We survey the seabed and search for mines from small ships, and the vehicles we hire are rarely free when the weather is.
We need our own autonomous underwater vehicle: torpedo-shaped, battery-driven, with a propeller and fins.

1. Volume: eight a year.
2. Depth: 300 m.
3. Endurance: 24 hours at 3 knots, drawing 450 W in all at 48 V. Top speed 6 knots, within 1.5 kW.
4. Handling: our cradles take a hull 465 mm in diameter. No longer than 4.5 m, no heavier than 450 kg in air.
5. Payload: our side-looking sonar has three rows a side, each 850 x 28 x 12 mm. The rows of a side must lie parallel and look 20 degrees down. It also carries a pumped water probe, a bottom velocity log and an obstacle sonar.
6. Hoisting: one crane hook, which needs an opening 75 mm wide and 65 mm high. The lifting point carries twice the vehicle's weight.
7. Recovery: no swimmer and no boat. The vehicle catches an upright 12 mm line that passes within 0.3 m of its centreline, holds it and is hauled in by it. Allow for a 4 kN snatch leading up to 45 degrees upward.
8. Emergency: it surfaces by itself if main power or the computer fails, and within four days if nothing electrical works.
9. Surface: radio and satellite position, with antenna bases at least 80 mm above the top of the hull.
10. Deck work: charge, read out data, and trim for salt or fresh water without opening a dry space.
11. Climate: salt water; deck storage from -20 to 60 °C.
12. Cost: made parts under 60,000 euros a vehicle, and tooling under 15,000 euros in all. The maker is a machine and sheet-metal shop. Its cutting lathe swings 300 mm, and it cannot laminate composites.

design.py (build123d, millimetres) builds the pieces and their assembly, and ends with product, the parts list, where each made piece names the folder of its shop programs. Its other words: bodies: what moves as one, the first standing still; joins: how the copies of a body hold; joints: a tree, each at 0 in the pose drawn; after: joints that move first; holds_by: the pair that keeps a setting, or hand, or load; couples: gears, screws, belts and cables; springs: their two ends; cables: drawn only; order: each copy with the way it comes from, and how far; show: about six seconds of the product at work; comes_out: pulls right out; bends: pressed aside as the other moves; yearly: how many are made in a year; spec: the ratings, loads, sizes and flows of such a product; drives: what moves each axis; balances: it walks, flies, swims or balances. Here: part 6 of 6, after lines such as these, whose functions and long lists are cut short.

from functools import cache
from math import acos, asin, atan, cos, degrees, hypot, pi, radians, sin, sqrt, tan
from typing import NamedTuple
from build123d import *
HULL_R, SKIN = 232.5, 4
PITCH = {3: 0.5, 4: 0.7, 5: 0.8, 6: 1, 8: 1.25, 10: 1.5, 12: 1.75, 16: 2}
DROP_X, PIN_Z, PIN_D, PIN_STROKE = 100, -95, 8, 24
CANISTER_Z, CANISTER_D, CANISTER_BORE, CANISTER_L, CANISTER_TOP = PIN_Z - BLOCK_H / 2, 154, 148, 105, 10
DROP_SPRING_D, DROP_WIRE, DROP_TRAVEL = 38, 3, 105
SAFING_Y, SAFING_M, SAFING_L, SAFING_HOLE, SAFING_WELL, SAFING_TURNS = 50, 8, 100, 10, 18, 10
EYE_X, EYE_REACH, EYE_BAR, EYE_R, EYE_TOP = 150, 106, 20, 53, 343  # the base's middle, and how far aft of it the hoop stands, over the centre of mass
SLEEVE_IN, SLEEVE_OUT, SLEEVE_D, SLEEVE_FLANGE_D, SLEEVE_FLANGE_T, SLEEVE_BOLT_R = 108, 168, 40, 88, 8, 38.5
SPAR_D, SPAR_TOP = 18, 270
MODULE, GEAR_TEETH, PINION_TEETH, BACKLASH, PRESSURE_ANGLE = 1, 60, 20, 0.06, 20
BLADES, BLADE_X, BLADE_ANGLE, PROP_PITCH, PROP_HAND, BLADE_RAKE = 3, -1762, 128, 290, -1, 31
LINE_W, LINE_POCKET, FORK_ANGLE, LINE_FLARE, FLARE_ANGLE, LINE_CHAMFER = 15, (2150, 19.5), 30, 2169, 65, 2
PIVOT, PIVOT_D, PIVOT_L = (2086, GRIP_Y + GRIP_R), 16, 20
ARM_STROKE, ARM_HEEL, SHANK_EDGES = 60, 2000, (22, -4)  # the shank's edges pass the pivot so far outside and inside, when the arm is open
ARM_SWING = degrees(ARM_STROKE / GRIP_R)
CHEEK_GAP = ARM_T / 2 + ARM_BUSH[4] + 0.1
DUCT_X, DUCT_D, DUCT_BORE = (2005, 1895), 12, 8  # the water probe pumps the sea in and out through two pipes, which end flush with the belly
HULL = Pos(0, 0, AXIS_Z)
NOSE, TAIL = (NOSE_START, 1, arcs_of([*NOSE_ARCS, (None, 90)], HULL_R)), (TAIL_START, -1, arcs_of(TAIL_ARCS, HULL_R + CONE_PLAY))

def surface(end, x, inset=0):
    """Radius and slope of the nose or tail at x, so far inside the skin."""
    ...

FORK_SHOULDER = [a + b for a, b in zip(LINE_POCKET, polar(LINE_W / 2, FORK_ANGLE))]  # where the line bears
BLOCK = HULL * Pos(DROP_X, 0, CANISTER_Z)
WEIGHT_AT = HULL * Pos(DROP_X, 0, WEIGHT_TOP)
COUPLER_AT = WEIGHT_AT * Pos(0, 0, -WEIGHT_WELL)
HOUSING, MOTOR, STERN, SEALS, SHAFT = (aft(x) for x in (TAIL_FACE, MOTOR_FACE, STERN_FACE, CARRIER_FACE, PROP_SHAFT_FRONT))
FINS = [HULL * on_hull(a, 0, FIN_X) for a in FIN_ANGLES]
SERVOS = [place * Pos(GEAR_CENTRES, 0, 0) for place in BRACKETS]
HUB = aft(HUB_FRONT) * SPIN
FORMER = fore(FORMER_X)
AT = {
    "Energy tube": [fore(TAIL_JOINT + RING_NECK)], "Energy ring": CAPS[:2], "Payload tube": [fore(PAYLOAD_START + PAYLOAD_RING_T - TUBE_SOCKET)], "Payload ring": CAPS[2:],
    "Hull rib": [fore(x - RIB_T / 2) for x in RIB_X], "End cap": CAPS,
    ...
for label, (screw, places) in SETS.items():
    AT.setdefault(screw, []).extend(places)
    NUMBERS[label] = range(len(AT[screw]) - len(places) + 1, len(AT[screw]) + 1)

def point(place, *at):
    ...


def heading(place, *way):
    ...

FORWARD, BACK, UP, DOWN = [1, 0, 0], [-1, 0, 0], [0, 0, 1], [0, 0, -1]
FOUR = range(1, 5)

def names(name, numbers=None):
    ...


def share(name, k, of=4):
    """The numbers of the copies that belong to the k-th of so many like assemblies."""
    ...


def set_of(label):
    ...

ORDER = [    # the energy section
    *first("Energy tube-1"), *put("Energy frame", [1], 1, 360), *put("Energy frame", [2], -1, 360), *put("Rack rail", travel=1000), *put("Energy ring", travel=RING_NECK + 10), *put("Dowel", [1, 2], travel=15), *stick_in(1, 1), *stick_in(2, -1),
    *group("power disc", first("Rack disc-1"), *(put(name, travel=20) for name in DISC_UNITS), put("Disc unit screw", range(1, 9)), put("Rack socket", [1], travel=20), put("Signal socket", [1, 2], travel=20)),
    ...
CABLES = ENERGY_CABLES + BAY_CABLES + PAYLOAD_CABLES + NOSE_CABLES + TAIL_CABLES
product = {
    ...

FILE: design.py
    "bodies": {
        "hull": ["Energy tube-1"],
        "propeller": [copy for name in ("Propeller shaft", "Rotor hub", "Rotor", "Rotor circlip", "Shaft key", "Propeller key", "Front bearing inner", "Thrust bearing inner", "Bearing nut", "Face seal head", "Propeller hub", "Blade", "Blade screw",
                                        "Propeller washer", "Propeller nut", "Spinner") for copy in names(name)],
        **{f"fin {k}": [f"{name}-{k}" for name in ("Fin shaft", "Fin gear", "Fin key", "Fin circlip", "Fin washer", "Thrust washer", "Encoder magnet", "Fin spar", "Fin", "Spar screw")] for k in FOUR},
        **{f"pinion {k}": [f"Fin motor shaft-{k}", f"Pinion-{k}", *names("Pinion screw", share("Pinion screw", k))] for k in FOUR},
        "rack": ["Arm actuator rod-1", "Gripper rack-1"],
        **{f"{side} arm": [f"Capture arm-{k}", f"Arm paddle-{k}", *names("Arm bush", share("Arm bush", k, 2)), *set_of(f"{side} paddle")] for k, side in ((1, "left"), (2, "right"))},
        "release pin": ["Release actuator rod-1", "Release pin-1"],
        "weight": ["Drop weight-1", "Weight lid-1", "Coupler-1", "Small dowel-11", "Corroding bolt-1", *set_of("lid")],
        "safing screw": ["Safing screw-1"]},
    "joins": [
        *([ring, "Energy tube-1", "weld"] for ring in names("Energy ring") + names("Energy frame")), *([ring, "Payload tube-1", "weld"] for ring in names("Payload ring") + names("Hull rib")),  # TIG, all round; the energy hull's butts from inside, and dressed flush outside
        ["Eye hoop-1", "Eye base-1", "weld"], ["Eye gusset-1", "Eye base-1", "weld"],  # TIG under argon
        *([rail, frame, "weld"] for rail in names("Rack rail") for frame in names("Energy frame")), *([knee, "Deck-1", "weld"] for knee in names("Deck knee")),
        *([probe, seat, "glue"] for probe, seat in zip(names("Leak probe"), ("Energy tube-1", "Energy tube-1", "Payload tube-1", "End cap-4", "End cap-1"))),
        *([dowel, seat, "press"] for dowel, seat in zip(names("Dowel"), names("Energy ring") + names("Payload ring") + ["End cap-1"] * 2 + ["End cap-2"] * 3 + ["End cap-3"] * 3 + ["End cap-4"] * 2)),
        *([dowel, seat, "press"] for dowel, seat in zip(names("Small dowel"), sorted(2 * names("Servo bracket")) + ["Tail housing-1"] * 2 + ["Coupler-1"] + ["End cap-4"] * 2 + ["Tray-1"] * 2)),
        *([nut, "Tail cone-1", "press"] for nut in names("Mast nut")),
        *([copy, f"Fin sleeve-{k}", "press"] for k in FOUR for copy in names("Fin bush", share("Fin bush", k)) + [f"Stop pin-{k}"]),
        *([f"Fin-{k}", f"Fin spar-{k}", "glue"] for k in FOUR), *([f"Encoder magnet-{k}", f"Fin shaft-{k}", "glue"] for k in FOUR),  # the magnet is the encoder's own, magnetised across
        ["Stator-1", "Motor housing-1", "glue"], ["Rotor-1", "Rotor hub-1", "glue"], ["Nose window-1", "Upper nose-1", "glue"], ["Stern float-1", "Tail cone-1", "glue"],
        *([ring, "Propeller shaft-1", "press"] for ring in names("Front bearing inner") + names("Thrust bearing inner")), ["Lip seal-1", "Seal carrier-1", "press"],
        ["Face seal head-1", "Propeller shaft-1", "press"], ["Face seal seat-1", "Seal carrier-1", "press"],  # each grips by its own rubber ring, and the head's spring seats them on hub and carrier
        *([grommet, "Servo plate-1", "snap"] for grommet in names("Grommet")),
        *([insert, "Mast-1", "press"] for insert in names("Mast insert")),  # knurled, and melted in with a hot iron
        *([sleeve, cover, "glue"] for name, cover in (("Mast sleeve", "Mast-1"), ("Hatch sleeve", "Service hatch-1")) for sleeve in names(name)),
        *([bush, f"Capture arm-{k}", "press"] for k in (1, 2) for bush in names("Arm bush", share("Arm bush", k, 2)))],
    "joints": [
        {"name": "propeller", "type": "hinge", "on": "hull", "moves": "propeller", "at": point(SHAFT), "axis": FORWARD},
        *({"name": f"fin {k}", "type": "hinge", "on": "hull", "moves": f"fin {k}", "at": point(FINS[k - 1], 0, 0, SLEEVE_OUT), "axis": heading(FINS[k - 1]), "range": [-25, 25]} for k in FOUR),
        *({"name": f"pinion {k}", "type": "hinge", "on": "hull", "moves": f"pinion {k}", "at": point(SERVOS[k - 1]), "axis": heading(FINS[k - 1])} for k in FOUR),
        {"name": "arms", "type": "slide", "on": "hull", "moves": "rack", "at": point(FORMER), "axis": BACK, "range": [0, ARM_STROKE]},
        *({"name": f"{side} arm", "type": "hinge", "on": "hull", "moves": f"{side} arm", "at": point(HULL, PIVOT[0], way * PIVOT[1], 0), "axis": [0, 0, -way]} for side, way in (("left", 1), ("right", -1))),
        {"name": "weight release", "type": "slide", "on": "hull", "moves": "release pin", "at": point(AT["Release pin"][0]), "axis": FORWARD, "range": [0, PIN_STROKE]},
        {"name": "safing screw", "type": "screw", "on": "hull", "moves": "safing screw", "at": point(AT["Safing screw"][0]), "axis": DOWN, "pitch": PITCH[SAFING_M], "range": [0, 360 * SAFING_TURNS], "comes_out": True},
        {"name": "weight", "type": "slide", "on": "hull", "moves": "weight", "at": point(WEIGHT_AT), "axis": DOWN, "range": [0, DROP_TRAVEL], "comes_out": True, "after": {"safing screw": 360 * SAFING_TURNS, "weight release": PIN_STROKE}, "holds_by": ["Release pin-1", "Coupler-1"]}],
    "couples": [
        *({"follows": f"pinion {k}", "drive": f"fin {k}", "ratio": -GEAR_TEETH / PINION_TEETH, "between": [f"Pinion-{k}", f"Fin gear-{k}"]} for k in FOUR),
        *({"follows": f"{side} arm", "drive": "arms", "ratio": ARM_SWING / ARM_STROKE, "between": [f"Capture arm-{k}", "Gripper rack-1"]} for k, side in ((1, "left"), (2, "right")))],
    "bends": [[f"Arm buffer-{k}", f"Capture arm-{k}"] for k in (1, 2)],
    "springs": [{"copy": "Drop spring-1", "from": ["weight", point(COUPLER_AT)], "to": ["hull", point(BLOCK, 0, 0, -CANISTER_TOP)]}],
    "drives": [
        {"joint": "propeller", "by": ["Stator-1", "Rotor-1"], "rated": 12, "peak": 34, "speed": 660 * 6},  # 660 rpm
        *({"joint": f"fin {k}", "by": [f"Fin motor-{k}", f"Fin motor shaft-{k}"], "rated": 5, "peak": 15, "speed": 30} for k in FOUR),
        {"joint": "arms", "by": ["Arm actuator-1", "Arm actuator rod-1"], "rated": 1000, "peak": 1000, "speed": 30},
        {"joint": "weight release", "by": ["Release actuator-1", "Release actuator rod-1"], "rated": 1000, "peak": 1000, "speed": 8}],
    "balances": True,
    # 48 V, 50 A: five modules in parallel, fuse, contactor; aft to the inverter (22 A at full speed, 35 A at most, which gives the peak torque up to 350 rpm) and the fin converter (11 A at most), forward to both converters. The hull is isolated.
    # The charge socket under the hatch reaches the fuse through a relay with a blocking diode, so it is dead unless the master finds a charger on it. The data socket beside it goes to the Ethernet switch. Both are moulded on their cables.
    # 12 V standby, 5 A, from the battery master: safety board, which feeds the contactor's coil through a fuse of its own and the magnetic stop switch, drives the weight release (1.3 A for 3 s) and reads all five leak probes.
    # Its eight-core line to the battery, and the arm actuator's lead, cross the caps in signal connectors. The release's lead has a connector of its own, and runs through the depth switch, whose diode lets the pin be pushed home on deck.
    # 10.8 V reserve, 2.5 A, from its own battery beside the board: it takes over through a diode, and the board drops the weight when the standby supply, the heartbeat or the dive's time runs out, or a probe is wet.
    # 24 V, 21 A, from the fin converter, one fused lead each: four fin drivers (N-channel bridges with gate drivers), each with its motor (1.7 A, 5.1 peak, Hall sensors) and its encoder, and the radio head, which has a coaxial lead to each antenna.
    # 24 V, 12 A, from the forward converter: sonar processor and its rows, inertial unit, and through the computer's ports modem, velocity log, obstacle sonar and arm actuator (2.5 A), whose driver reads the line switch.
    # 12 V, 8 A: computer, Ethernet switch, data store, water probe. The inverter drives the thruster and reads its Hall sensors. Pinger, strobe and locator beacon have their own cells; the beacon carries the satellite antenna, and reports its place when all else is dead.
    # One RS-485 bus links computer, safety board, master, inverter and fin drivers; Ethernet runs beside it to the radio head.
    # Each cable is a sheathed one of two or more cores with its own return; where branches share a connector or run through a unit, only their ways are drawn
    "cables": CABLES,
    "order": ORDER,
    "show": [
        {"move": {"propeller": PROP_HAND * 720, "fin 1": 25, "fin 2": -25, "fin 3": -25, "fin 4": 25}, "seconds": 1.5, "steady": True},
        {"move": {"propeller": PROP_HAND * 1200, "fin 1": -25, "fin 2": -25, "fin 3": 25, "fin 4": 25}, "seconds": 1, "steady": True},
        {"move": {"propeller": PROP_HAND * 1680, "fin 1": -25, "fin 2": 25, "fin 3": 25, "fin 4": -25}, "seconds": 1, "steady": True},
        {"move": {"propeller": PROP_HAND * 2400, "fin 1": 0, "fin 2": 0, "fin 3": 0, "fin 4": 0, "arms": ARM_STROKE}, "seconds": 2, "steady": True},
        {"move": {"propeller": PROP_HAND * 2640}, "seconds": 1, "steady": True},
        {"move": {"arms": 0, "propeller": PROP_HAND * 2880}, "seconds": 2}],
    "spec": {
        "size": [4030, None, None],
        "grams": 395000,
        "volts": 48, "watts": 450, "run_hours": 24, "ip": 68,  # at 3 knots; 1.5 kW at 6
        "work": [{"drive": "arms", "by": "motor", "out": "left arm", "travel": 125, "newtons": 10000, "rated": 1000}],
        "flows": [{"of": "water", "bar": 0.2, "bore": DUCT_BORE - 1, **{mouth: point(HULL, x, 0, 2 * SKIN - surface(NOSE, x)[0]) for mouth, x in zip(("in", "out"), DUCT_X)}}],  # through the water probe
        "loads": [
            *({"in": tube, "bar": -30} for tube in ("Energy tube-1", "Payload tube-1", "End cap-1")),  # the sea at 300 m presses from outside
            {"on": "Eye hoop-1", "newtons": 8000, "way": UP, "at": point(HULL, EYE_X - EYE_REACH, 0, EYE_TOP - EYE_BAR)},  # hoisted at twice its weight
            *({"on": cheek, "newtons": 2000, "way": heading(HULL, 1, 0, 1), "at": point(HULL, *FORK_SHOULDER, way * CHEEK_GAP)} for cheek, way in zip(names("Probe cheek"), (-1, 1))),  # a 4 kN snatch that leads up at 45 degrees
            {"on": "Gripper rack-1", "newtons": 2300, "way": [0, -1, 0], "at": point(HULL, LINE_POCKET[0], LINE_POCKET[1] - LINE_W / 2, 0)},  # what a level one presses across the tongue
            {"joint": "left arm", "newton_metres": 150},  # the propeller's thrust on an open paddle
            {"on": "Propeller hub-1", "newtons": 300, "way": FORWARD, "at": point(HUB)}, {"joint": "propeller", "newton_metres": 12},
            {"on": "Fin-1", "newtons": 130, "way": heading(FINS[0], 0, 1, 0), "at": point(FINS[0], 10, 0, SPAR_TOP)}]}}
